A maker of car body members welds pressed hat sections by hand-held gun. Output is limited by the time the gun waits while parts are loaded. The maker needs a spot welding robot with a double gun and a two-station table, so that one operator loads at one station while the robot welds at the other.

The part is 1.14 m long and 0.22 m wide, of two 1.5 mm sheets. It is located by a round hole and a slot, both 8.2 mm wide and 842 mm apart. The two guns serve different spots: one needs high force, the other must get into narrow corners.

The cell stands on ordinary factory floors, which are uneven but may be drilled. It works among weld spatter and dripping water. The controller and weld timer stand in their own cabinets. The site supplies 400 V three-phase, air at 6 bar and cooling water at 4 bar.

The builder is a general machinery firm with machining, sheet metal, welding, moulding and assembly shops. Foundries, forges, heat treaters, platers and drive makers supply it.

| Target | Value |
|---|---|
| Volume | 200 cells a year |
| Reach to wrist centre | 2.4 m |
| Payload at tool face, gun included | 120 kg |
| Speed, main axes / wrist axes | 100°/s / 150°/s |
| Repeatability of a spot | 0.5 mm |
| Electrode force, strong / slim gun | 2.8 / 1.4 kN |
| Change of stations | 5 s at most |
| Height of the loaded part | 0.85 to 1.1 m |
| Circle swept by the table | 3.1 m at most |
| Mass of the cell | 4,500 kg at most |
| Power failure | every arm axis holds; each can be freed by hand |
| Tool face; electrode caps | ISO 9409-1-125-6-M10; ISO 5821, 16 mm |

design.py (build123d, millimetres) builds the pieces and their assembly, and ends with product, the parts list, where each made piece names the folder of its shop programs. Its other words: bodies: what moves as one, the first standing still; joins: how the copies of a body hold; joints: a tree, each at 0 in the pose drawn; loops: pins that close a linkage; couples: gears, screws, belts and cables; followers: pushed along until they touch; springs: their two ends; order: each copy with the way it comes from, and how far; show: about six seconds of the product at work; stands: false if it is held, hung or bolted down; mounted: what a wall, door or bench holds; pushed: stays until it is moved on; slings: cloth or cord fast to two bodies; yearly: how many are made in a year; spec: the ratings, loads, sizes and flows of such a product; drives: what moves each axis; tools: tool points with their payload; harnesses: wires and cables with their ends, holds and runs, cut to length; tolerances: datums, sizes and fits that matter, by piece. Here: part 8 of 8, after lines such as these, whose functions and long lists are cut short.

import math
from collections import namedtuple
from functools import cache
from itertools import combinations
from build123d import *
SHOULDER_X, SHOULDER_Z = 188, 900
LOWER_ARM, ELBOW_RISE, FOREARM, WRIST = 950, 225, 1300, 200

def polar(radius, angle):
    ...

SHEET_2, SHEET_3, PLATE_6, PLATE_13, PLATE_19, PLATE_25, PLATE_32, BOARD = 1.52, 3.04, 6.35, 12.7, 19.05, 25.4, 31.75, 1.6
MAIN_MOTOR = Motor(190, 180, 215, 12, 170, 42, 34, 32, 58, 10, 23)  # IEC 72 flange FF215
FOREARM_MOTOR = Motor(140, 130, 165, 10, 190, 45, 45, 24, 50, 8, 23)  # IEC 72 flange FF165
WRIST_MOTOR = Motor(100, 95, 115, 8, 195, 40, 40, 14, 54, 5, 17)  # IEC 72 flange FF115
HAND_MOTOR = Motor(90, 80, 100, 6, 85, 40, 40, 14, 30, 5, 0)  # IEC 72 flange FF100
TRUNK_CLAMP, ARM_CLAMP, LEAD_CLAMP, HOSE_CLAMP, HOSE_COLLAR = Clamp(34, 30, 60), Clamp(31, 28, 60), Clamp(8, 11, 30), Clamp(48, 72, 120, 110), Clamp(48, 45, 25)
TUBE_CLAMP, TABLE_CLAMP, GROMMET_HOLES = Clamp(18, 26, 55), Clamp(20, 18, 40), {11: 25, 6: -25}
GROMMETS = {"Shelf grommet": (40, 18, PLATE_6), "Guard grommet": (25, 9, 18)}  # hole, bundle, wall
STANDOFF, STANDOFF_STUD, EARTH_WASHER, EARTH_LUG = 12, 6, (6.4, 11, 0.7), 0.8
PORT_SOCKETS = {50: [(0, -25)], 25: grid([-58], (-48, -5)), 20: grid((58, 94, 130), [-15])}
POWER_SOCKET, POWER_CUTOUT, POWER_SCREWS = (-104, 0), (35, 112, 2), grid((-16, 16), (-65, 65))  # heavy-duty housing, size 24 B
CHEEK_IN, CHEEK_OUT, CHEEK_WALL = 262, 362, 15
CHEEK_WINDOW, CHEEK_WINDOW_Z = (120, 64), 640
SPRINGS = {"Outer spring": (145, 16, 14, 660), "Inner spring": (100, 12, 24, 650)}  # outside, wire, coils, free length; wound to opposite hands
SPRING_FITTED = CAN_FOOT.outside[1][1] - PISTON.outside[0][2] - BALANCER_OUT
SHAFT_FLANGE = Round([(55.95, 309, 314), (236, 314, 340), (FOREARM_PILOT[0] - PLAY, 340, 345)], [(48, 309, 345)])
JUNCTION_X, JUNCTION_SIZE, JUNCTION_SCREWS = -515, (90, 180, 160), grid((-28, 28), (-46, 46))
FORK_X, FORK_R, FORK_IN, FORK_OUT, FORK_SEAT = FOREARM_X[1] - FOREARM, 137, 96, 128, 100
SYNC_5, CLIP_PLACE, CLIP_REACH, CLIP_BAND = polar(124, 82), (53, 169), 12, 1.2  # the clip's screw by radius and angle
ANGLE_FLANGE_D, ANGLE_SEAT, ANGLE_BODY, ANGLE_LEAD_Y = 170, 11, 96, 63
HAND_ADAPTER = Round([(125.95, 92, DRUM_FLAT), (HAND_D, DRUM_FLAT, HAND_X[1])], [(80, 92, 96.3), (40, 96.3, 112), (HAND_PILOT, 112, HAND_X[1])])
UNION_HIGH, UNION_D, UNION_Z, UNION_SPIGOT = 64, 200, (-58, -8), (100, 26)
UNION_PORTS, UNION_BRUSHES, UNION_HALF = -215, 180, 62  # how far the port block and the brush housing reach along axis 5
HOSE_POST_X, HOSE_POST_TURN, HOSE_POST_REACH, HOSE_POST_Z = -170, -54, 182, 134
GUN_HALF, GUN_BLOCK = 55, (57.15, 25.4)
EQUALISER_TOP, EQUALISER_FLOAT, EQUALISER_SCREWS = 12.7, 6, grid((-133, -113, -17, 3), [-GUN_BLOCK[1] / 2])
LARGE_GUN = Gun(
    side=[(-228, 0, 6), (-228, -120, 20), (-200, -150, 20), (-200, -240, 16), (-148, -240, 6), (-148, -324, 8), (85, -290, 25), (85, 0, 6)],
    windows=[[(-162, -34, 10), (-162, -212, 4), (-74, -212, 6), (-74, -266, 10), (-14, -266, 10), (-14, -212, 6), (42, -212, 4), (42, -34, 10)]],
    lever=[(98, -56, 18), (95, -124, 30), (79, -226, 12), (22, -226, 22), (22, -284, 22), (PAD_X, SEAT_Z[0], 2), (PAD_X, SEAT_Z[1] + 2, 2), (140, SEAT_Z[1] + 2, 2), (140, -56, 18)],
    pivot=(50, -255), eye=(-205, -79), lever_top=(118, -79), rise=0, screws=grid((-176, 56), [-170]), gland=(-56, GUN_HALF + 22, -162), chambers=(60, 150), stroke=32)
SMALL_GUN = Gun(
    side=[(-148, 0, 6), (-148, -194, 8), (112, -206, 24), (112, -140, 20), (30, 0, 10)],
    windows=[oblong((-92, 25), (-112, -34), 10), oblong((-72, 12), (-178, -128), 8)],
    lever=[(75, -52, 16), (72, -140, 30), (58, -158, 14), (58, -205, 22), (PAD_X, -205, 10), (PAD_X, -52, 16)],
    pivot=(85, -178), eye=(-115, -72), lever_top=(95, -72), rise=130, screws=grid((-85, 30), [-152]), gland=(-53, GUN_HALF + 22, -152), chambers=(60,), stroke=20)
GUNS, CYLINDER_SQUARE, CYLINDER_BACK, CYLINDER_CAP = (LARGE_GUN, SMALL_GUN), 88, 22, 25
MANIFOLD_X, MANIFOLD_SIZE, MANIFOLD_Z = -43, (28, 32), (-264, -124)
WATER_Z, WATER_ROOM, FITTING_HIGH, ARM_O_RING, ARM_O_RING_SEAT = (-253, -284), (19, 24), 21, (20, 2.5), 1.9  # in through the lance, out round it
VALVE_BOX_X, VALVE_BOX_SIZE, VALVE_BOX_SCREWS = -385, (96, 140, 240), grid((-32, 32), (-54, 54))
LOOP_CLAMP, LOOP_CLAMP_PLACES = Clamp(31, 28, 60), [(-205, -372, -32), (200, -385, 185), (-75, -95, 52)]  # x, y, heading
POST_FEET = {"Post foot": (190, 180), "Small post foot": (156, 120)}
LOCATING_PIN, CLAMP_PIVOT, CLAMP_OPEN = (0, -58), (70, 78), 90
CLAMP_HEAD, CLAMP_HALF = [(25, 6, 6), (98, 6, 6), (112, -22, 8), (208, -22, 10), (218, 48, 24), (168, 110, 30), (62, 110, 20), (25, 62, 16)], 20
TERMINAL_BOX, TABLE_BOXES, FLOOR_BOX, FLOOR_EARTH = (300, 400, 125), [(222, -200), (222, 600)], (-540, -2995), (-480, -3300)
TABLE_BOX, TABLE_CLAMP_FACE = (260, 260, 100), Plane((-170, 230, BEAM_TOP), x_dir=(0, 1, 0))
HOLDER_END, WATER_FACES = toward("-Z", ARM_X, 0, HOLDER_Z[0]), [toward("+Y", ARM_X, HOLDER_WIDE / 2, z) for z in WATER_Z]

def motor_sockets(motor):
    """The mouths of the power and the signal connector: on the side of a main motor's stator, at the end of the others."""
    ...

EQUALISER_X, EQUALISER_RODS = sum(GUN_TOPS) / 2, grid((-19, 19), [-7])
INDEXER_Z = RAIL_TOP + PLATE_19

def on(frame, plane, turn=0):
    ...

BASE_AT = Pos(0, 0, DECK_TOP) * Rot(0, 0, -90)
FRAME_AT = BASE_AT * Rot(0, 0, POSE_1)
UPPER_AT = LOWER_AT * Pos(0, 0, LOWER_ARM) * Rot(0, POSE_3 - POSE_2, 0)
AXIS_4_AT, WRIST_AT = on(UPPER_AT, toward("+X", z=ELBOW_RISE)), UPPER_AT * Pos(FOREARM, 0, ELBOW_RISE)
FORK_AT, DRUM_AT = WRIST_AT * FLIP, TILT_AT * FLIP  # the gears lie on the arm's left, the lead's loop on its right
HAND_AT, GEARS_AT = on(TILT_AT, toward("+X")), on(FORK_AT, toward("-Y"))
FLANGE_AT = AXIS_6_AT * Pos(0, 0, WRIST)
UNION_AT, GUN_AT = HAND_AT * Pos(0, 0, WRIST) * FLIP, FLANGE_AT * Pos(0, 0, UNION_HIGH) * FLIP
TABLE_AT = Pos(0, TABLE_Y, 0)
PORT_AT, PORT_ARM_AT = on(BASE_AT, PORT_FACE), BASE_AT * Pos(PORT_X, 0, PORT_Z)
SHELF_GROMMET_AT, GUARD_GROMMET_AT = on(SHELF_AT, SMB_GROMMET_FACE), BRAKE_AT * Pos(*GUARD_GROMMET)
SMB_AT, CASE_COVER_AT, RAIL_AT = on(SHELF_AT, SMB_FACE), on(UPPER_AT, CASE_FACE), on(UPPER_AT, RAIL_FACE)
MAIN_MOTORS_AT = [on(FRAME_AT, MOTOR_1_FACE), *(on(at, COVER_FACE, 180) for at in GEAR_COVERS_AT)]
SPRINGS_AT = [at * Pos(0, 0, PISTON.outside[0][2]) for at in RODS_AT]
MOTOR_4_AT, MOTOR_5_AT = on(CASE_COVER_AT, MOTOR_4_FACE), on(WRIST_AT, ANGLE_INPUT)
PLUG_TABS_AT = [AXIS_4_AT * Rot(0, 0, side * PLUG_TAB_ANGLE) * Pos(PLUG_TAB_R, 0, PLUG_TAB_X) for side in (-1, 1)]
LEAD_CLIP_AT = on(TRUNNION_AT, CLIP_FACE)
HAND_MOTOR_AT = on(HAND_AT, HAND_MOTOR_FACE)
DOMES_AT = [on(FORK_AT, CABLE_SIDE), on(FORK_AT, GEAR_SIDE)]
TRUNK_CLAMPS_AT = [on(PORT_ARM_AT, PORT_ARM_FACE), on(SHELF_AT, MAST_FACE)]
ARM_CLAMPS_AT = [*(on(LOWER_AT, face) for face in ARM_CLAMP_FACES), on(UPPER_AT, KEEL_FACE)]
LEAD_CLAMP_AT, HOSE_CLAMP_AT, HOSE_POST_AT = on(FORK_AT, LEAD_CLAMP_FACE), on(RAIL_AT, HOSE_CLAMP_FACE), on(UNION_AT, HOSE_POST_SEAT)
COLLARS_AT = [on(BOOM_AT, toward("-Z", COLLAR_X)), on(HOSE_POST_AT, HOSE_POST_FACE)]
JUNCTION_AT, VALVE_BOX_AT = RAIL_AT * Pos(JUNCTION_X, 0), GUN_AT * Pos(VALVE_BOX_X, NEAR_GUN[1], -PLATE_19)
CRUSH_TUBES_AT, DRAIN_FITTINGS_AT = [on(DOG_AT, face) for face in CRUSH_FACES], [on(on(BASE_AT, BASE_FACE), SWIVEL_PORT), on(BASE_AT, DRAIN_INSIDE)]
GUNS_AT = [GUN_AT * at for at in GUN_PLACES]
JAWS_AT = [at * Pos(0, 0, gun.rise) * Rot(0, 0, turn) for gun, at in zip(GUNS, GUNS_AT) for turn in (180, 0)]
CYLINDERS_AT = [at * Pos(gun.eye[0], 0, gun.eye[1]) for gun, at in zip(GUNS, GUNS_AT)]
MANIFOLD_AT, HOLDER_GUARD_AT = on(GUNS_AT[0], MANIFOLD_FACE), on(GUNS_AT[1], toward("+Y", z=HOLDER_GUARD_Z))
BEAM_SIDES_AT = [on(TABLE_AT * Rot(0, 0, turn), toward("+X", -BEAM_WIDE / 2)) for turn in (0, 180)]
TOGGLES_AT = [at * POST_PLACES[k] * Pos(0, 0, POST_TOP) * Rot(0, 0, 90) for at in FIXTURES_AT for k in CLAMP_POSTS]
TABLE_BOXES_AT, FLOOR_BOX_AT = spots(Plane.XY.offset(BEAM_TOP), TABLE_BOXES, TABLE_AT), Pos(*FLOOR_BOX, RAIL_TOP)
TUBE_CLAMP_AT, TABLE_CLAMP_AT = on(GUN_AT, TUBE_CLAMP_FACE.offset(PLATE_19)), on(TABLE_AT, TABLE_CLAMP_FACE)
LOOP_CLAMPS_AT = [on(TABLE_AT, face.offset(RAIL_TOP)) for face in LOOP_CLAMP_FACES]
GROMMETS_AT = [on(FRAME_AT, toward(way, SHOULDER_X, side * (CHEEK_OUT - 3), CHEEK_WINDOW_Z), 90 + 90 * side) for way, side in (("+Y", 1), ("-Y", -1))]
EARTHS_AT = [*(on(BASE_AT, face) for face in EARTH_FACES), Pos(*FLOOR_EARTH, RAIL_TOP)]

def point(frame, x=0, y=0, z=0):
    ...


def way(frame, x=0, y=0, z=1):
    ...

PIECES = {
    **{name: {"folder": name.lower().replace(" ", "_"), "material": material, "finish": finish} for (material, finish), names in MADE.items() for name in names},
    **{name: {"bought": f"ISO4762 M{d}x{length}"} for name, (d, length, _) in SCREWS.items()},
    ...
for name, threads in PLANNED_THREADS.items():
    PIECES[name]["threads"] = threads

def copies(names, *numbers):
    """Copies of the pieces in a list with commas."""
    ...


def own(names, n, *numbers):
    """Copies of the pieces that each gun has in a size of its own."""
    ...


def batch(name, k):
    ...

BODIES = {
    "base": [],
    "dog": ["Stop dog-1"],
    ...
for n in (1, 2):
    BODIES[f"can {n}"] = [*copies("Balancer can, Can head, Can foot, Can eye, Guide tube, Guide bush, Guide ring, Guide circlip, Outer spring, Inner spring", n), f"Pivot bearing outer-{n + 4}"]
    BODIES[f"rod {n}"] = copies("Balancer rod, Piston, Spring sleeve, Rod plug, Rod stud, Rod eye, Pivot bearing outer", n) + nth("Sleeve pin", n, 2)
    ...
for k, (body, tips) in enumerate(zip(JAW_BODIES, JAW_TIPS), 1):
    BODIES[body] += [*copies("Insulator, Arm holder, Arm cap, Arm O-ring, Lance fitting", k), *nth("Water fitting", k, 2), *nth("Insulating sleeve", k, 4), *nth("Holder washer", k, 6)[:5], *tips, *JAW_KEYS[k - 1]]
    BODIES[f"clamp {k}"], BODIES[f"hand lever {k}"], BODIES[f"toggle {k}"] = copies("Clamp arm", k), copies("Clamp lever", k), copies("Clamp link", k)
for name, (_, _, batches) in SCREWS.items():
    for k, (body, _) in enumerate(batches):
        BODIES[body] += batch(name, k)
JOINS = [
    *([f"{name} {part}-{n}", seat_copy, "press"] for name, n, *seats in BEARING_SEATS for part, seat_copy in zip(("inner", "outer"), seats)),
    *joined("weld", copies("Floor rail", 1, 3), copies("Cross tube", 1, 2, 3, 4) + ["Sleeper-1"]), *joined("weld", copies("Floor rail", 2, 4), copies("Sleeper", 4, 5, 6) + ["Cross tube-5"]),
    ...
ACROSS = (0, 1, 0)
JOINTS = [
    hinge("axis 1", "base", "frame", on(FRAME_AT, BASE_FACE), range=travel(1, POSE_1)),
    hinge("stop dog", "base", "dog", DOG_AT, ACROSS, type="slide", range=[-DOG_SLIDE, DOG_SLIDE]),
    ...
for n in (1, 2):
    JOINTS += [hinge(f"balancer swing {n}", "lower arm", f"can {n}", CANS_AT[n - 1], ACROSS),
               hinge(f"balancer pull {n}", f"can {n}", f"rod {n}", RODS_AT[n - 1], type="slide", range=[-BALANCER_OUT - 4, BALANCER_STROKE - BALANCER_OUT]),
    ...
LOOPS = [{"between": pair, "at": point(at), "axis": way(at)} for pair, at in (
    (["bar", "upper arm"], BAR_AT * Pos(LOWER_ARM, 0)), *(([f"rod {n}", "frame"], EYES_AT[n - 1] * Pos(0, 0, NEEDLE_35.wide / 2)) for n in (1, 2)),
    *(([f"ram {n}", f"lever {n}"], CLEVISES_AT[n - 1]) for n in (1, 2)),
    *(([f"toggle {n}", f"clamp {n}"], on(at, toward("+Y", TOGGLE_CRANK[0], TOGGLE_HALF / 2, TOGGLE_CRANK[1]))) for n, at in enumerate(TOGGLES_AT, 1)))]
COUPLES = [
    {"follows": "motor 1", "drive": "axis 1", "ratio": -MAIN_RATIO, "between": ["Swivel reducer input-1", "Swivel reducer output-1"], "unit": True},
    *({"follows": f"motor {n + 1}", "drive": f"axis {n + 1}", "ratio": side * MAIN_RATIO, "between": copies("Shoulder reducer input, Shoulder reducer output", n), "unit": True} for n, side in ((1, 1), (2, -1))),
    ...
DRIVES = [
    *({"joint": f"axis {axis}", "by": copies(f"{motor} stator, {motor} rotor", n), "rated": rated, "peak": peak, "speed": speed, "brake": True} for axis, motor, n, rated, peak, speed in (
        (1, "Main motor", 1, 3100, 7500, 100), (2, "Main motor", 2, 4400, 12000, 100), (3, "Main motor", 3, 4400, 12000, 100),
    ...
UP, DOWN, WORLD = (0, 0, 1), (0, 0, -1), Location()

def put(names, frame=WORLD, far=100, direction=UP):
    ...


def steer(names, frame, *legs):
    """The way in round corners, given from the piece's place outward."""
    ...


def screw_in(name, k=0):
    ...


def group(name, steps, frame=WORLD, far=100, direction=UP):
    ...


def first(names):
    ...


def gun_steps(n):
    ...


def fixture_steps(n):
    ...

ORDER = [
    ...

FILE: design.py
    *group("double gun", [first(["Gun plate-1"]), put(["Valve box-1"], HAND_AT, 50), screw_in("Gun fitting screw"), *gun_steps(1), *gun_steps(2),
                          *group("union", [first(copies("Rotary union rotor, Rotary union stator")), put(["Tool dowel-2"], HAND_AT, 30), put(["Hose post-1"], GUN_AT, 30), screw_in("Plate screw")], GUN_AT, 40)],
           HAND_AT, 40), put(batch("Gun plate screw", 0), FLANGE_AT, 700),
    put(["Tube clamp-1"], HAND_AT, 50), screw_in("Tube clamp screw"), put(["Hose clamp-1"], RAIL_AT, 30), put(["Hose boom-1"], RAIL_AT, 30), screw_in("Hose clamp screw"),
    *(step for k, at in enumerate(COLLARS_AT) for step in (put(copies("Hose collar", k + 1), at, 20, ACROSS), screw_in("Collar screw", k))),
    put(copies("Loop clamp", 1, 2, 3)), screw_in("Loop clamp screw"), put(copies("Indexer case, Indexer dial"), far=300),
    put(copies("Indexer screw", 1, 3), far=300), *(steer(copies("Indexer screw", n), TABLE_AT, (0, 0, 56), (0, 90 * side, 0), (0, 0, 300)) for n, side in ((2, 1), (4, -1))),
    put(["Floor terminal box-1"]), screw_in("Terminal box screw", 1), put(["Earth lock washer-3"], far=10), screw_in("Earth screw", 2),
    *group("beam", [first(copies("Beam side", 1, 2)), put(["Beam hub-1", *copies("Beam rib", 1, 2, 3, 4)], far=150), put(["Beam top-1"]), screw_in("Plate screw", 1),
                    put(copies("Fixture wedge", 1, 2, 3, 4)), put(copies("Fixture bar", 1, 2, 3, 4)),
                    *(put([f"Belly strip-{n}", f"Eye bolt-{n + 4}"], at, 30, DOWN) for n, at in enumerate(BEAM_SIDES_AT, 1))]),
    screw_in("Indexer screw", 1), put(copies("Table valve box", 1, 2)), screw_in("Terminal box screw"), put(["Table clamp-1"]), screw_in("Table clamp screw"),
    *fixture_steps(1), *fixture_steps(2),
]


# ---------------------------------------------------------------- Wiring where it runs inside
# The controller and the weld timer stand in cabinets of their own, with the fuses; the stop circuit cuts the drives and RELEASE, and the brakes close.
#   Power socket:  3 x 400 V from one drive for each motor, MOTOR_AMPS at the rated torque, with an earth for each motor and one for the base;
#                  24 V 4 A, kept up by the cabinet's battery, and RELEASE to the brake release board, whose J2 feeds the six brakes.
#   Signal sockets: 24 V 0.2 A, RS-485 and the thermistor loop to the measurement board, whose J2 and J3 read the six resolvers;
#                  24 V to the gun's valves, and back from it the transformers' thermostats in series, the flow switch and both gun-open switches.
#   Weld socket:   2 x 400 V 25 A from the weld timer through the junction box to the valve box, with an earth for the gun and one for the base.
#   Couplings:     air at 6 bar, water in and water out, the same way; the water goes on through each transformer to its two electrodes.
#   Floor box:     3 x 400 V 3 A, brake, resolver and station switches of the indexer, which is the controller's seventh axis; 24 V and air to the table's valve boxes.
# From the base to the forearm the trunk runs in a closed, spatter-proof sleeve, and every single wire in it is of 600 V grade.
# Each motor has a 630 V power plug, which also takes its brake, and a signal plug.
MOTOR_AMPS, BRAKE_AMPS = (12, 16, 16, 6.4, 4.5, 2.8), (0.75, 0.75, 0.75, 0.45, 0.45, 0.35)
SERIAL_NETS = ["+24V", "GND", "DATA_A", "DATA_B", "PTC0", "PTC6"]
COLOURS = ("white", "brown", "green", "yellow", "grey", "pink", "blue", "red")
PHASES = (("U", 1, "black"), ("V", 2, "brown"), ("W", 6, "grey"), ("PE", 3, "green-yellow"))  # with their pins in a motor's plug; the brake has 4 and 5
PHASE_WIRES = (*["4 mm2 flex"] * 3, "1 mm2 flex", "0.75 mm2 PTFE", "0.5 mm2 PTFE")
WELD_NETS = (("WELD_L1", "black", 25), ("WELD_L2", "brown", 25), ("WELD_PE", "green-yellow", 0))
GUN_NETS, THERMOSTAT_NETS = ("GUN_24V", "GUN_0V", "VALVE1", "VALVE2", "GUN_HOT", "FLOW", "OPEN1", "OPEN2"), ("GUN_24V", "GUN_WARM", "GUN_HOT")
FORWARD, BACKWARD, LEFT, RIGHT = (1, 0, 0), (-1, 0, 0), (0, 1, 0), (0, -1, 0)


def resolver_nets(n):
    return [f"SIN{n}", "VREF", f"COS{n}", "VREF", f"EXC{(n + 2) // 3}A", f"EXC{(n + 2) // 3}B", f"PTC{n - 1}", f"PTC{n}"]


def end(copy, by, frame, at=(0, 0, 0), out=UP, row=FORWARD, **more):
    return {"on": copy, "by": by, "at": point(frame, *at), "out": way(frame, *out), "row": way(frame, *row), **more}


def hold(copy, frame, clamp):
    return {"by": copy, "at": point(frame, z=clamp.high), "along": way(frame, *FORWARD), "after": copy}


def grommet(copy, frame, u=0, z=0):
    return {"by": copy, "at": point(frame, u, 0, z), "along": way(frame), "after": copy}


def breakout(frame, at, along=FORWARD):
    return {"at": point(frame, *at), "along": way(frame, *along)}


def led(frame, *points):
    return [point(frame, *p) for p in points]


def run(start, length, points, finish, cover=None):
    return {"via": [start, length, *points, finish], **({"cover": cover} if cover else {})}


def cable(kind, d, start, finish, nets, amps, pin=1, far_pin=1, colours=COLOURS):
    return {"kind": kind, "d": d, "from": start, "to": finish, "cores": [[net, str(pin + k), str(far_pin + k), colours[k], amps] for k, net in enumerate(nets)]}


def hoses(count, d, start, finish, kind="blue PU"):
    return [{"kind": f"{kind} hose {d}x{round(0.7 * d)}", "d": d, "from": start, "to": finish} for _ in range(count)]


def weld_wires(start, finish):
    return [[net, f"{start}.{k}", f"{finish}.{k}", f"10 mm2 flex 600 V {colour}", amps] for k, (net, colour, amps) in enumerate(WELD_NETS, 1)]


def motor_wires(n, starts, finish):
    """Phases, earth and brake, from six pins to a power plug."""
    brake = "0.5 mm2 flex 600 V" if n < 5 else "0.25 mm2 PTFE 600 V"
    cores = [*((f"{phase}{n}", pin, f"{PHASE_WIRES[n - 1]} 600 V {colour}", MOTOR_AMPS[n - 1] * (phase != "PE")) for phase, pin, colour in PHASES),
             (f"BRAKE{n}", 4, f"{brake} red", BRAKE_AMPS[n - 1]), ("GND", 5, f"{brake} blue", BRAKE_AMPS[n - 1])]
    return [[net, start, f"{finish}.{pin}", wire, amps] for start, (net, pin, wire, amps) in zip(starts, cores)]


def resolver_cables(n, start, finish, pin=1, far_pin=1):
    """Thin pairs, which bear the twist of axis 4, go to the wrist."""
    if n < 5:
        return [cable("4x2x0.14 screened robot cable", 5.4, start, finish, resolver_nets(n), 0.035, pin, far_pin)]
    return [cable("2x0.14 screened robot cable", 2.8, start, finish, resolver_nets(n)[k:k + 2], 0.035, pin + k, far_pin + k) for k in (0, 2, 4, 6)]


def bulkhead(copy, by, place, **more):
    return end("Connector plate-1", by, PORT_AT, (*place, SHEET_3 - 22), DOWN, drawn=copy, **more)


def jumper(name, start, finish, length, points, **content):
    return {"name": name, "ends": {"a": start, "b": finish}, "runs": [run("a", length, points, "b", "sleeve" if "wires" in content else None)], **content}


def motor_ends(n, copy, motor, at, **more):
    plugs = ("M23 6", "M23 12") if motor.plug == 23 else ("M17 7", "M17 8")
    return {f"{name}{n}": end(copy, by, on(at, mouth), **more) for name, by, mouth in zip("mr", plugs, motor_sockets(motor))}


HAND_PLUGS = [("m6", "Hand power socket-1", "M17 7"), ("r6", "Hand signal socket-1", "M17 8")]  # under the forearm's hatch, where the wrist parts
MANIPULATOR = {
    "name": "Manipulator", "after": "Rail screw-1",
    "ends": {
        "power": bulkhead("Power socket-1", "heavy-duty 28", POWER_SOCKET, amps=40), "weld": bulkhead("Weld socket-1", "M40 4", PORT_SOCKETS[50][0]),
        **{name: bulkhead(f"Signal socket-{n}", "M23 12", PORT_SOCKETS[25][n - 1], keyed="by its coding") for n, name in enumerate(("signal", "control"), 1)},
        "couplings": end("Hose coupling-2", "fitting", PORT_AT, (*PORT_SOCKETS[20][1], SHEET_3 - 22), DOWN, pitch=36),
        **{f"earth {n}": end(f"Earth lock washer-{n}", "ring M6", EARTHS_AT[n - 1], (0, 0, EARTH_WASHER[2]), out=RIGHT, row=UP, after=f"Earth lock washer-{n}") for n in (1, 2)},
        "brake supply": {"board": "Brake release board-1", "ref": "J1"}, "brakes": {"board": "Brake release board-1", "ref": "J2"},
        **{name: {"board": "Measurement board-1", "ref": f"J{k}", "keyed": "by its label"} for k, name in enumerate(("serial", "main resolvers", "wrist resolvers"), 1)},
        **motor_ends(1, "Main motor stator-1", MAIN_MOTOR, MAIN_MOTORS_AT[0], exit=way(FRAME_AT), after="Main motor screw-1"),
        **motor_ends(2, "Main motor stator-2", MAIN_MOTOR, MAIN_MOTORS_AT[1]), **motor_ends(3, "Main motor stator-3", MAIN_MOTOR, MAIN_MOTORS_AT[2]),
        **motor_ends(4, "Forearm motor resolver-1", FOREARM_MOTOR, MOTOR_4_AT, exit=way(UPPER_AT, *RIGHT)), **motor_ends(5, "Wrist motor resolver-1", WRIST_MOTOR, MOTOR_5_AT),
        **{name: end(f"Plug tab-{n}", by, PLUG_TABS_AT[n - 1], (0, 0, SHEET_3 - 22), DOWN, drawn=copy, fitted_in_place=True) for n, (name, copy, by) in enumerate(HAND_PLUGS, 1)},
        **{name: end("Junction box-1", by, JUNCTION_AT, (0, y, -JUNCTION_SIZE[2]), DOWN, LEFT, exit=way(UPPER_AT, *FORWARD)) for name, by, y in (("box weld", "M40 4", -55), ("box control", "M23 12", -8))},
        "box hoses": end("Junction box-1", "fitting", JUNCTION_AT, (0, 45, -JUNCTION_SIZE[2]), DOWN, LEFT, pitch=22)},
    "holds": {
        **{f"t{n}": hold(f"Trunk clamp-{n}", at, TRUNK_CLAMP) for n, at in enumerate(TRUNK_CLAMPS_AT, 1)},
        **{f"a{n}": hold(f"Arm clamp-{n}", at, ARM_CLAMP) for n, at in enumerate(ARM_CLAMPS_AT, 1)},
        **{f"window {name}{n + 1}": grommet(f"Window grommet-{n}", at, u, -CHEEK_WALL / 2) for n, at in enumerate(GROMMETS_AT, 1) for name, u in zip("mr", GROMMET_HOLES.values())},
        "guard": grommet("Guard grommet-1", GUARD_GROMMET_AT, z=-GROMMETS["Guard grommet"][2] / 2), "hood": grommet("Shelf grommet-1", SHELF_GROMMET_AT, z=-PLATE_6 / 2),
        "forearm": grommet("Forearm grommet-1", AXIS_4_AT, z=sum(SHAFT_FLANGE.bore[0][1:]) / 2)},
    "runs": [
        # The earth leads lie in loops, long enough for the connector plate to stand 320 out of the base.
        run("power", 400, led(BASE_AT, (-370, -125, 150), (-300, -170, 130), (-360, -150, 95)), "earth 1"), run("weld", 430, led(BASE_AT, (-350, 50, 170), (-290, 130, 140), (-360, 150, 100)), "earth 2"),
        run("power", 285, [], "t1", "ties"), run("weld", 265, [], "t1", "ties"), run("signal", 280, [], "t1"), run("control", 265, [], "t1"), run("couplings", 285, [], "t1"),
        run("t1", 850, led(BASE_AT, (-60, 0, 120), (0, 0, 260), (0, 0, 500)), "t2", "sleeve"),
        run("t2", 475, led(FRAME_AT, (-25, 30, 790), (-140, 135, 770)), "m1", "braid"), run("t2", 425, led(FRAME_AT, (-15, 25, 790), (-100, 125, 770)), "r1"),
        *(part for n, side in ((2, 1), (3, -1)) for name, u, cover, long, z in (("m", 25, "braid", 510, 765), ("r", -25, None, 570, 800)) for x in [SHOULDER_X - side * u] for part in (
            run("t2", long, led(FRAME_AT, (15, side * 50, z), (x - 100, side * 150, 700), (x, side * 280, CHEEK_WINDOW_Z)), f"window {name}{n}", cover),
            run(f"window {name}{n}", 260, led(FRAME_AT, (x, side * 480, 625)), f"{name}{n}", cover))),
        run("t2", 460, led(FRAME_AT, (5, 50, 760), (20, 150, 700), (24, 280, 610)), "guard", "braid"), run("guard", 53, [], "brake supply"), run("guard", 60, [], "brakes"),
        run("t2", 590, led(FRAME_AT, (25, -30, 765), (75, -70, 700), (95, -75, 560), (125, -45, 480), (175, -8, 490)), "hood", "ties"),
        run("hood", 150, [], "serial"), *(run("hood", 145, [], f"{name} resolvers") for name in ("main", "wrist")),
        run("t2", 585, led(FRAME_AT, (40, 0, 820), (180, 0, 950)), "a1", "sleeve"), run("a1", 595, [], "a2", "sleeve"), run("a2", 530, led(UPPER_AT, (-30, 20, 10)), "a3", "sleeve"),
        run("a3", 285, [], "box weld", "sleeve"), run("a3", 280, [], "box control"), run("a3", 350, led(UPPER_AT, (-480, 45, 100)), "box hoses"),
        run("a3", 570, led(UPPER_AT, (-450, 40, 45), (-610, 50, 85)), "m4", "braid"), run("a3", 545, led(UPPER_AT, (-450, 55, 40), (-625, 65, 70)), "r4"),
        run("a3", 1020, led(UPPER_AT, (-370, 30, 85), (-420, 15, 160), (-350, 0, ELBOW_RISE), (0, 0, ELBOW_RISE)), "forearm", "sleeve"),
        *(run("forearm", long, [], f"{name}{n}", "ties") for name in "mr" for n, long in ((5, 295), (6, 180)))],
    "wires": [
        *(wire for n in range(1, 7) for wire in motor_wires(n, [*(f"power.{4 * n - k}" for k in (3, 2, 1, 0)), f"brakes.{n + 6}", f"brakes.{n}"], f"m{n}")),
        *([net, f"power.{24 + k}", f"brake supply.{k}", f"0.75 mm2 flex 600 V {colour}", sum(BRAKE_AMPS)] for k, (net, colour) in enumerate((("+24V", "red"), ("GND", "blue"), ("RELEASE", "orange")), 1)),
        ["PE", "power.28", "earth 1.1", "6 mm2 flex 600 V green-yellow", 0], ["WELD_PE", "weld.4", "earth 2.1", "10 mm2 flex 600 V green-yellow", 0], *weld_wires("weld", "box weld")],
    "cables": [
        cable("3x2x0.14 screened robot cable", 5, "signal", "serial", SERIAL_NETS, 0.2), cable("8x0.34 robot cable", 6.8, "control", "box control", GUN_NETS, 0.6), *hoses(3, 10, "couplings", "box hoses"),
        *(item for n in range(1, 7) for item in resolver_cables(n, "main resolvers" if n < 4 else "wrist resolvers", f"r{n}", (n - 1) % 3 * 8 + 1))]}
# Between the fork's clamp and the trunnion's clip the lead of motor 6 rolls in a U, so that axis 5 bends it and does not twist it.
HAND_LOOP = [(*polar(radius, angle), LEAD_CLAMP.high) for radius, angle in ((108, 120), (110, 95), (112, 70), (111, 48), (88, 31), (64, 48))]
HAND_LEAD = {
    "name": "Hand", "after": "Tool dowel-1",
    "ends": {**{name: end(copy, by, at, (0, 0, SHEET_3 + 12), keyed="by its coding", fitted_in_place=True) for (name, copy, by), at in zip(HAND_PLUGS, PLUG_TABS_AT)},
             "motor": end("Hand motor brake-1", "lead", HAND_MOTOR_AT, (-HAND_MOTOR.square / 2, 0, HAND_ADAPTER.outside[0][1]), BACKWARD, UP)},
    "holds": {"fork": breakout(FORK_AT, (-600, ANGLE_LEAD_Y, 0)), "clamp": hold("Lead clamp-1", LEAD_CLAMP_AT, LEAD_CLAMP),
              "clip": {"by": "Lead clip-1", "after": "Lead clip-1", **breakout(LEAD_CLIP_AT, (CLIP_REACH, 0, -LEAD_CLAMP.bore / 2), LEFT)}},
    "runs": [*(run(name, 180, led(WRIST_AT, (-672, -15, z)), "fork", "ties") for name, z in (("m6", -52), ("r6", 52))),
             run("fork", 590, led(FORK_AT, (FORK_X, ANGLE_LEAD_Y, 0), (-260, ANGLE_LEAD_Y + 5, 4), (-190, 100, 14), (-140, 111, 14), (-110, 120, -6), (-100, 134, -28)), "clamp", "ties"),
             run("clamp", 285, led(DOMES_AT[0], *HAND_LOOP), "clip"), run("clip", 245, led(DOMES_AT[0], (-29, 51, 24), (-33, 12, 40), (-10, 1, 32), (0, 0, 0)), "motor", "ties")],
    "wires": motor_wires(6, [f"m6.{pin}" for pin in (1, 2, 6, 3, 4, 5)], "motor"), "cables": resolver_cables(6, "r6", "motor", 1, 7)}


def gun_lines(start, finish, hose):
    """The weld cable, the control cable, and the hoses for air, water in and water out."""
    cores = [[net, str(k), str(k), colour, amps] for k, (net, colour, amps) in enumerate(WELD_NETS, 1)]
    return [{"kind": "black 3x10 robot cable 600 V", "d": 17, "from": f"{start} weld", "to": f"{finish} weld", "cores": cores},
            cable("8x0.34 robot cable", 6.8, f"{start} control", f"{finish} control", GUN_NETS, 0.6), *hoses(3, hose, f"{start} hoses", f"{finish} hoses", "black rubber")]


UNION_PORT_Z = sum(UNION_Z) / 2
DRESS_PACK = {
    "name": "Dress pack", "after": "Gun plate screw-1",
    "ends": {**{f"arm {name}": end("Junction box-1", by, JUNCTION_AT, (28, 0, z), FORWARD, LEFT) for name, by, z in (("weld", "M40 4", 45), ("control", "M23 12", 98))},
             **{f"union {name}": end("Rotary union stator-1", by, UNION_AT, (UNION_PORTS, y, UNION_PORT_Z), BACKWARD, (0, -rise, 1), exit=way(UNION_AT, 0, 1, rise))
                for name, by, y, rise in (("weld", "M40 4", 25, 0), ("control", "M23 12", -38, 2))},
             "arm hoses": end("Junction box-1", "fitting", JUNCTION_AT, (0, 0, 122), row=LEFT, pitch=21),
             "union hoses": end("Rotary union stator-1", "fitting", UNION_AT, (HOSE_POST_X + 22, UNION_HALF, UNION_PORT_Z), LEFT, pitch=23)},
    "holds": {"clamp": hold("Hose clamp-1", HOSE_CLAMP_AT, HOSE_CLAMP), "boom": hold("Hose collar-1", COLLARS_AT[0], HOSE_COLLAR), "post": hold("Hose collar-2", COLLARS_AT[1], HOSE_COLLAR)},
    "runs": [run("arm weld", 315, [], "clamp"), run("arm control", 340, [], "clamp"), run("arm hoses", 510, led(RAIL_AT, (-420, 0, 205), (-280, 0, 135)), "clamp"), run("clamp", 880, [], "boom", "ties"),
             run("boom", 1600, led(UPPER_AT, (1082, 0, 439), (1224, 0, 488), (1275, -130, 600), (1116, -300, 433), (1090, -303, 297)), "post", "orange ties"),
             run("post", 260, [], "union weld"), run("post", 320, [], "union control"), run("post", 310, [], "union hoses")],
    "cables": gun_lines("arm", "union", 19)}


def valve_port(by, x, side, z, pitch=12, **more):
    return end("Valve box-1", by, VALVE_BOX_AT, (x, side * VALVE_BOX_SIZE[1] / 2 - 3 * (side < 0), z), (0, side, 0), UP, pitch=pitch, **more)


GUN_FEED = {
    "name": "Gun feed", "after": "Gun plate screw-1",
    "ends": {**{f"union {name}": end("Rotary union rotor-1", by, GUN_AT, (x, y, -UNION_SPIGOT[1]), DOWN, LEFT, pitch=pitch)
                for name, by, x, y, pitch in (("weld", "lead", -22, 18, 6), ("control", "lead", -22, -14, 2), ("hoses", "fitting", 18, 8, 16))},
             "box weld": valve_port("ferrule", 28, 1, -140, 8), "box control": valve_port("M12 8", 28, 1, -95), "box hoses": valve_port("fitting", 28, 1, -200, 16)},
    "runs": [run(f"union {name}", long, led(GUN_AT, *points), f"box {name}") for name, long, points in (
        ("weld", 505, [(-110, 45, -150), (-280, 45, -160)]), ("control", 425, [(-90, -5, -110), (-290, 10, -114)]), ("hoses", 590, [(-70, 30, -205), (-280, 30, -220)]))],
    "cables": gun_lines("union", "box", 12)}


def gun_supply(name, n, side, primary_z, air, runs, holds):
    """Air for the cylinder and the equaliser, the gun-open switch, and the transformer's cable with its thermostat cores."""
    cores = [*([net, str(k), str(k), f"{colour} 6 mm2", amps] for k, (net, colour, amps) in enumerate(WELD_NETS, 1)),
             *([net, str(k), str(k), f"{COLOURS[k]} 0.75 mm2", 0.02] for k, net in enumerate(THERMOSTAT_NETS[n - 1:n + 1], 4))]
    barrel, transformer = own("Cylinder barrel, Transformer", n)
    return {"name": name, "after": "Gun plate screw-1", "runs": runs, "holds": holds,
            "ends": {"air": valve_port("fitting", 4 - 24 * side, side, -65 + 30 * side), "float": valve_port("fitting", 28, side, -28), "open": valve_port("M8 3", 28, side, -60),
                     "primary": valve_port("M40 6", -20, 1, primary_z, keyed="by its coding"),
                     "cylinder": end(barrel, "fitting", CYLINDERS_AT[n - 1], *air, pitch=12),
                     "switch": end(barrel, "lead", CYLINDERS_AT[n - 1], (65, side * (CYLINDER_SQUARE - 3) / 2, 0), (0, side, 0), UP),
                     "equaliser": end(f"Equaliser carriage-{n}", "fitting", GUNS_AT[n - 1], (EQUALISER_X, side * GUN_HALF, 6), (0, side, 0), pitch=20),
                     "transformer": end(transformer, "lead", GUNS_AT[n - 1], GUNS[n - 1].gland, LEFT)},
            "cables": [*hoses(2, 8, "air", "cylinder"), *hoses(2, 6, "float", "equaliser"), {"kind": "3x6 + 2x0.75 robot cable 600 V", "d": 14, "from": "primary", "to": "transformer", "cores": cores},
                       {"kind": "2x0.14 robot cable", "d": 3, "from": "open", "to": "switch", "cores": [["GUN_24V", "1", "1", "brown", 0.02], [f"OPEN{n}", "3", "2", "blue", 0.02]]}]}


def arm_water(k, n):
    """A hose between an arm's holder and its port on the manifold or the transformer."""
    at, fitting, drop = JAWS_AT[k], on(JAWS_AT[k], WATER_FACES[n].offset(FITTING_HIGH)), 14 * n
    port, long, bow = ((end("Water manifold-1", "fitting", MANIFOLD_AT, (0, -243 - drop, MANIFOLD_SIZE[1])), 215, (110, 135, WATER_Z[n] - 10)),
                       (end("Transformer-1", "fitting", at, (-26, GUN_HALF, -188 - drop), LEFT), 326, (74, 130, -228 - drop)),
                       (end("Small transformer-1", "fitting", at, (4, GUN_HALF, -280 - drop), LEFT), 235, (88, 112, -280 - 2 * drop)),
                       (end("Small transformer-1", "fitting", at, (-4, GUN_HALF, -280 - drop), LEFT), 260, (84, 125, -280 - 2 * drop)))[k]
    return jumper(f"Arm {k + 1} water {('in', 'out')[n]}", end(f"Water fitting-{2 * k + n + 1}", "fitting", fitting), port, long, led(at, bow), cables=hoses(1, 8, "a", "b"))


def floor_cable(name, by, x, port, length, kind, d, nets, amps, colours=COLOURS):
    return jumper(name, end("Floor terminal box-1", by, FLOOR_BOX_AT, (x, TERMINAL_BOX[1] / 2, 80), LEFT), end("Indexer case-1", by, TABLE_AT * Pos(0, 0, INDEXER_Z), port, BACKWARD, UP),
                  length, [], cables=[cable(kind, d, "a", "b", nets, amps, colours=colours)])


HARNESSES = [
    MANIPULATOR, HAND_LEAD, DRESS_PACK, GUN_FEED,
    gun_supply("Near gun", 1, -1, -160, ((132, -CYLINDER_SQUARE / 2, 22), RIGHT, UP),
               [run("air", 280, led(GUN_AT, (-300, -285, -100), (-220, -270, -88)), "cylinder"), run("float", 275, led(GUN_AT, (-265, -285, -36)), "equaliser"),
                run("open", 175, [], "switch"), run("primary", 440, led(GUN_AT, (-330, 110, -190), (-200, 60, -192)), "transformer")], {}),
    gun_supply("Far gun", 2, 1, -95, ((CYLINDER_BACK, 0, 31), BACKWARD, LEFT),
               [*(run(start, long, led(GUN_AT, (-290, y, z)), "in") for start, long, y, z in (("air", 370, 5, -58), ("float", 295, -25, -44), ("open", 295, -10, -76))),
                run("in", 175, [], "clamp", "ties"), run("clamp", 495, led(GUN_AT, (135, -130, -70), (140, -235, -80), (200, -240, -74), (220, -130, -73)), "cylinder"),
                run("clamp", 180, [], "switch"), run("clamp", 170, [], "equaliser"), run("primary", 710, led(GUN_AT, (-320, 130, -120), (-40, 110, -170)), "transformer")],
               {"clamp": hold("Tube clamp-1", TUBE_CLAMP_AT, TUBE_CLAMP), "in": breakout(TUBE_CLAMP_AT, (-165, -12, TUBE_CLAMP.high + 2))}),
    jumper("Near gun water", valve_port("fitting", -2, -1, -28), end("Water manifold-1", "fitting", MANIFOLD_AT, (0, MANIFOLD_Z[0], 24), RIGHT, pitch=12), 615,
           led(GUN_AT, (-370, -310, -130), (-360, -280, -280), (-230, -250, -372)), cables=hoses(2, 8, "a", "b")),
    jumper("Far gun water", valve_port("fitting", -20, 1, -218), end("Small transformer-1", "fitting", GUNS_AT[1], (-24, GUN_HALF, -152), LEFT, UP, pitch=12), 750,
           led(GUN_AT, (-320, 70, -255), (-40, 100, -235)), cables=hoses(2, 8, "a", "b")),
    *(arm_water(k, n) for k in range(4) for n in (0, 1)),
    jumper("Axis 1 drain", *(end(f"Drain fitting-{n}", "fitting", at, (0, 0, FITTING_HIGH)) for n, at in enumerate(DRAIN_FITTINGS_AT, 1)), 174, [], after="Drain fitting-2", cables=hoses(1, 8, "a", "b", "black PA")),
    {"name": "Floor earth", "after": "Earth lock washer-3",
     "ends": {"a": end("Floor terminal box-1", "ferrule", FLOOR_BOX_AT, (60, -TERMINAL_BOX[1] / 2, 40), RIGHT),
              "b": end("Earth lock washer-3", "ring M6", EARTHS_AT[2], (0, 0, EARTH_WASHER[2]), out=(0, *polar(1, 20)), row=UP)},
     "runs": [run("a", 110, [], "b")], "wires": [["PE7", "a.1", "b.1", "6 mm2 flex green-yellow", 0]]},
    floor_cable("Table motor", "M23 6", 80, (-230, 400, 140), 380, "6x1.5 screened cable 600 V", 11, ("U7", "V7", "PE7", "BRAKE7", "BRAKE7_0V", "W7"), 3,
                ("black", "brown", "green-yellow", "red", "blue", "grey")),
    floor_cable("Table resolver", "M23 12", 25, (-230, 490, 140), 500, "3x2x0.25 screened cable", 7, ("SIN7", "SIN7_0V", "COS7", "COS7_0V", "EXC7", "EXC7_0V"), 0.035),
    floor_cable("Table switches", "M12 4", 128, (-230, 330, 140), 330, "4x0.25 cable", 4.7, ("STATION_24V", "STATION2", "STATION_0V", "STATION1"), 0.02),

    {"name": "Table", "after": "Terminal box screw-1",
     "ends": {**{f"floor {k}": end("Floor terminal box-1", by, FLOOR_BOX_AT, (TERMINAL_BOX[0] / 2, y, 70), FORWARD, LEFT, pitch=pitch) for k, by, y, pitch in (("cable", "ferrule", -105, 2), ("air", "fitting", -70, 12))},
              **{f"box {n} {k}": end(f"Table valve box-{n}", by, at, (x, side * TABLE_BOX[1] / 2, 45), (0, side, 0), keyed="by its label")
                 for n, at, side in zip((1, 2), TABLE_BOXES_AT, (1, -1)) for k, by, x in (("cable", "M12 4", 40), ("air", "fitting", -20))}},
     "holds": {"clamp": hold("Table clamp-1", TABLE_CLAMP_AT, TABLE_CLAMP),
               **{f"loop {n}": hold(f"Loop clamp-{n}", at, LOOP_CLAMP) for n, at in enumerate(LOOP_CLAMPS_AT, 1)}},
     "runs": [*(run(f"floor {k}", long, [], "loop 1", "white sleeve") for k, long in (("cable", 235), ("air", 260))),
              run("loop 1", 975, led(TABLE_AT, (-53, -445, 215), (125, -484, 215), (357, -477, 215), (430, -410, 215), (350, -365, 215)), "loop 2", "white conduit 23"),
              run("loop 2", 810, led(TABLE_AT, (-20, -400, 240), (-170, -385, 275), (-245, -325, 285), (-200, -225, 275)), "loop 3", "white conduit 23"),
              run("loop 3", 910, led(TABLE_AT, (-10, -12, 255), (0, 0, 400), (0, -10, 560), (-80, -30, 680), (-165, 90, 650)), "clamp", "sleeve"),
              *(run("clamp", long, led(TABLE_AT, *points), f"box {n} {k}", cover) for n, long, points in ((1, 810, [(-60, 380, 635), (190, 200, 645)]), (2, 620, [(-90, 350, 630), (130, 300, 640)]))
                for k, cover in (("cable", "grey conduit 13"), ("air", None)))],
     "cables": [item for n in (1, 2) for item in (cable("4x0.5 robot cable", 5.7, "floor cable", f"box {n} cable", [f"{net}{n}" for net in ("TABLE_24V_", "TABLE_0V_", "CLAMP", "SHUT")], 0.3, 4 * n - 3),
                                                  *hoses(1, 10, "floor air", f"box {n} air"))]},
    *(jumper(f"Clamp air {k + 1}", end(f"Table valve box-{k // 2 + 1}", "fitting", TABLE_BOXES_AT[k // 2], (-TABLE_BOX[0] / 2, y, 55), BACKWARD, UP, pitch=14),
             end(f"Toggle clamp-{k + 1}", "fitting", at, (150, CLAMP_HALF, 55), LEFT, pitch=14), long, led(at, (155, 85, 0), (190, 75, -170), (300, 60, -290)), cables=hoses(2, 10, "a", "b"))
      for k, (at, y, long) in enumerate(zip(TOGGLES_AT, (-30, -90, 20, -40), (1700, 1600, 1370, 1390)))),
]


def posed(angles, seconds, **strokes):
    return {"move": {**{f"axis {n}": angle for n, angle in enumerate(angles, 1)}, **{name.replace("_", " "): value for name, value in strokes.items()}}, "seconds": seconds}


OVER_SEAM, NEAR_SEAM, ON_SEAM = (-20.5, 9, 11.1, 1.5, -23, -148), (-20.35, 11.87, 17.06, 1.57, -28.97, -148.07), (-20.31, 13.02, 19.03, 1.6, -30.95, -148.09)
OPEN, SHUT = {"gun_stroke_1": LARGE_GUN.stroke, "equaliser_1": EQUALISER_FLOAT}, {"gun_stroke_1": 1, "equaliser_1": 0}
SHOW = [posed(OVER_SEAM, 1.3, gun_stroke_2=SMALL_GUN.stroke, equaliser_2=EQUALISER_FLOAT, **OPEN), posed(NEAR_SEAM, 0.4), posed(ON_SEAM, 0.3), posed((), 0.4, **SHUT), posed((), 0.4, **OPEN),
        posed(NEAR_SEAM, 0.3), posed(OVER_SEAM, 0.4), posed((25, 12, -12, 45, -45, -60), 2, table=90), posed((0, 0, 0, 0, 0, 0), 2, table=180, gun_stroke_2=0, equaliser_2=0),
        posed((), 0.8, clamp_3=CLAMP_OPEN, clamp_4=CLAMP_OPEN)]

product = {
    "name": "Spot welding robot with two-station table",
    "yearly": 200,
    "stands": False,
    "mounted": copies("Levelling foot", *range(1, 9)),  # each foot's plate is anchored to the building's floor
    # These pairs' dowel holes are reamed through both pieces.
    "tolerances": {"together": [["Gun side", "Anvil"], ["Small gun side", "Anvil"], ["Upper arm", "Case cover"], ["Base", "Stop housing"],
                                *(["Fixture plate", piece] for piece in (*POST_FEET, "Fixture bar"))]},
    "pieces": PIECES,
    "bodies": BODIES,
    "joins": JOINS,
    "joints": JOINTS,
    "loops": LOOPS,
    "couples": COUPLES,
    "followers": [{"joint": "stop dog", "between": ["Stop dog-1", "Frame-1"], "pushed": True}],
    "drives": DRIVES,
    "tools": [{"on": "Tool flange-1", "at": point(FLANGE_AT), "payload_kg": 120}],  # the gun is part of the payload
    "springs": [{"copy": f"{name}-{n}", "from": [f"rod {n}", point(at)], "to": [f"can {n}", point(at, z=SPRING_FITTED)]} for name in SPRINGS for n, at in enumerate(SPRINGS_AT, 1)],
    "slings": [[f"Shunt-{2 * n}", f"carriage {n}", f"lever {n}"] for n in (1, 2)],  # copper braid that flexes and never comes taut
    "harnesses": HARNESSES,
    "order": ORDER,
    "show": SHOW,
    # The mass is an estimate: 1870 kg for the arm, 100 kg for the gun, 1900 kg for the floor frame and the table.
    "spec": {"grams": 3870000, "mates": [["Tool flange-1", "PCD 125"]],
             "flows": [{"of": "water", "bar": 4, "in": point(on(at, WATER_FACES[0]), z=15), "out": point(on(at, WATER_FACES[1]), z=15), "bore": 3} for at in JAWS_AT]},
}
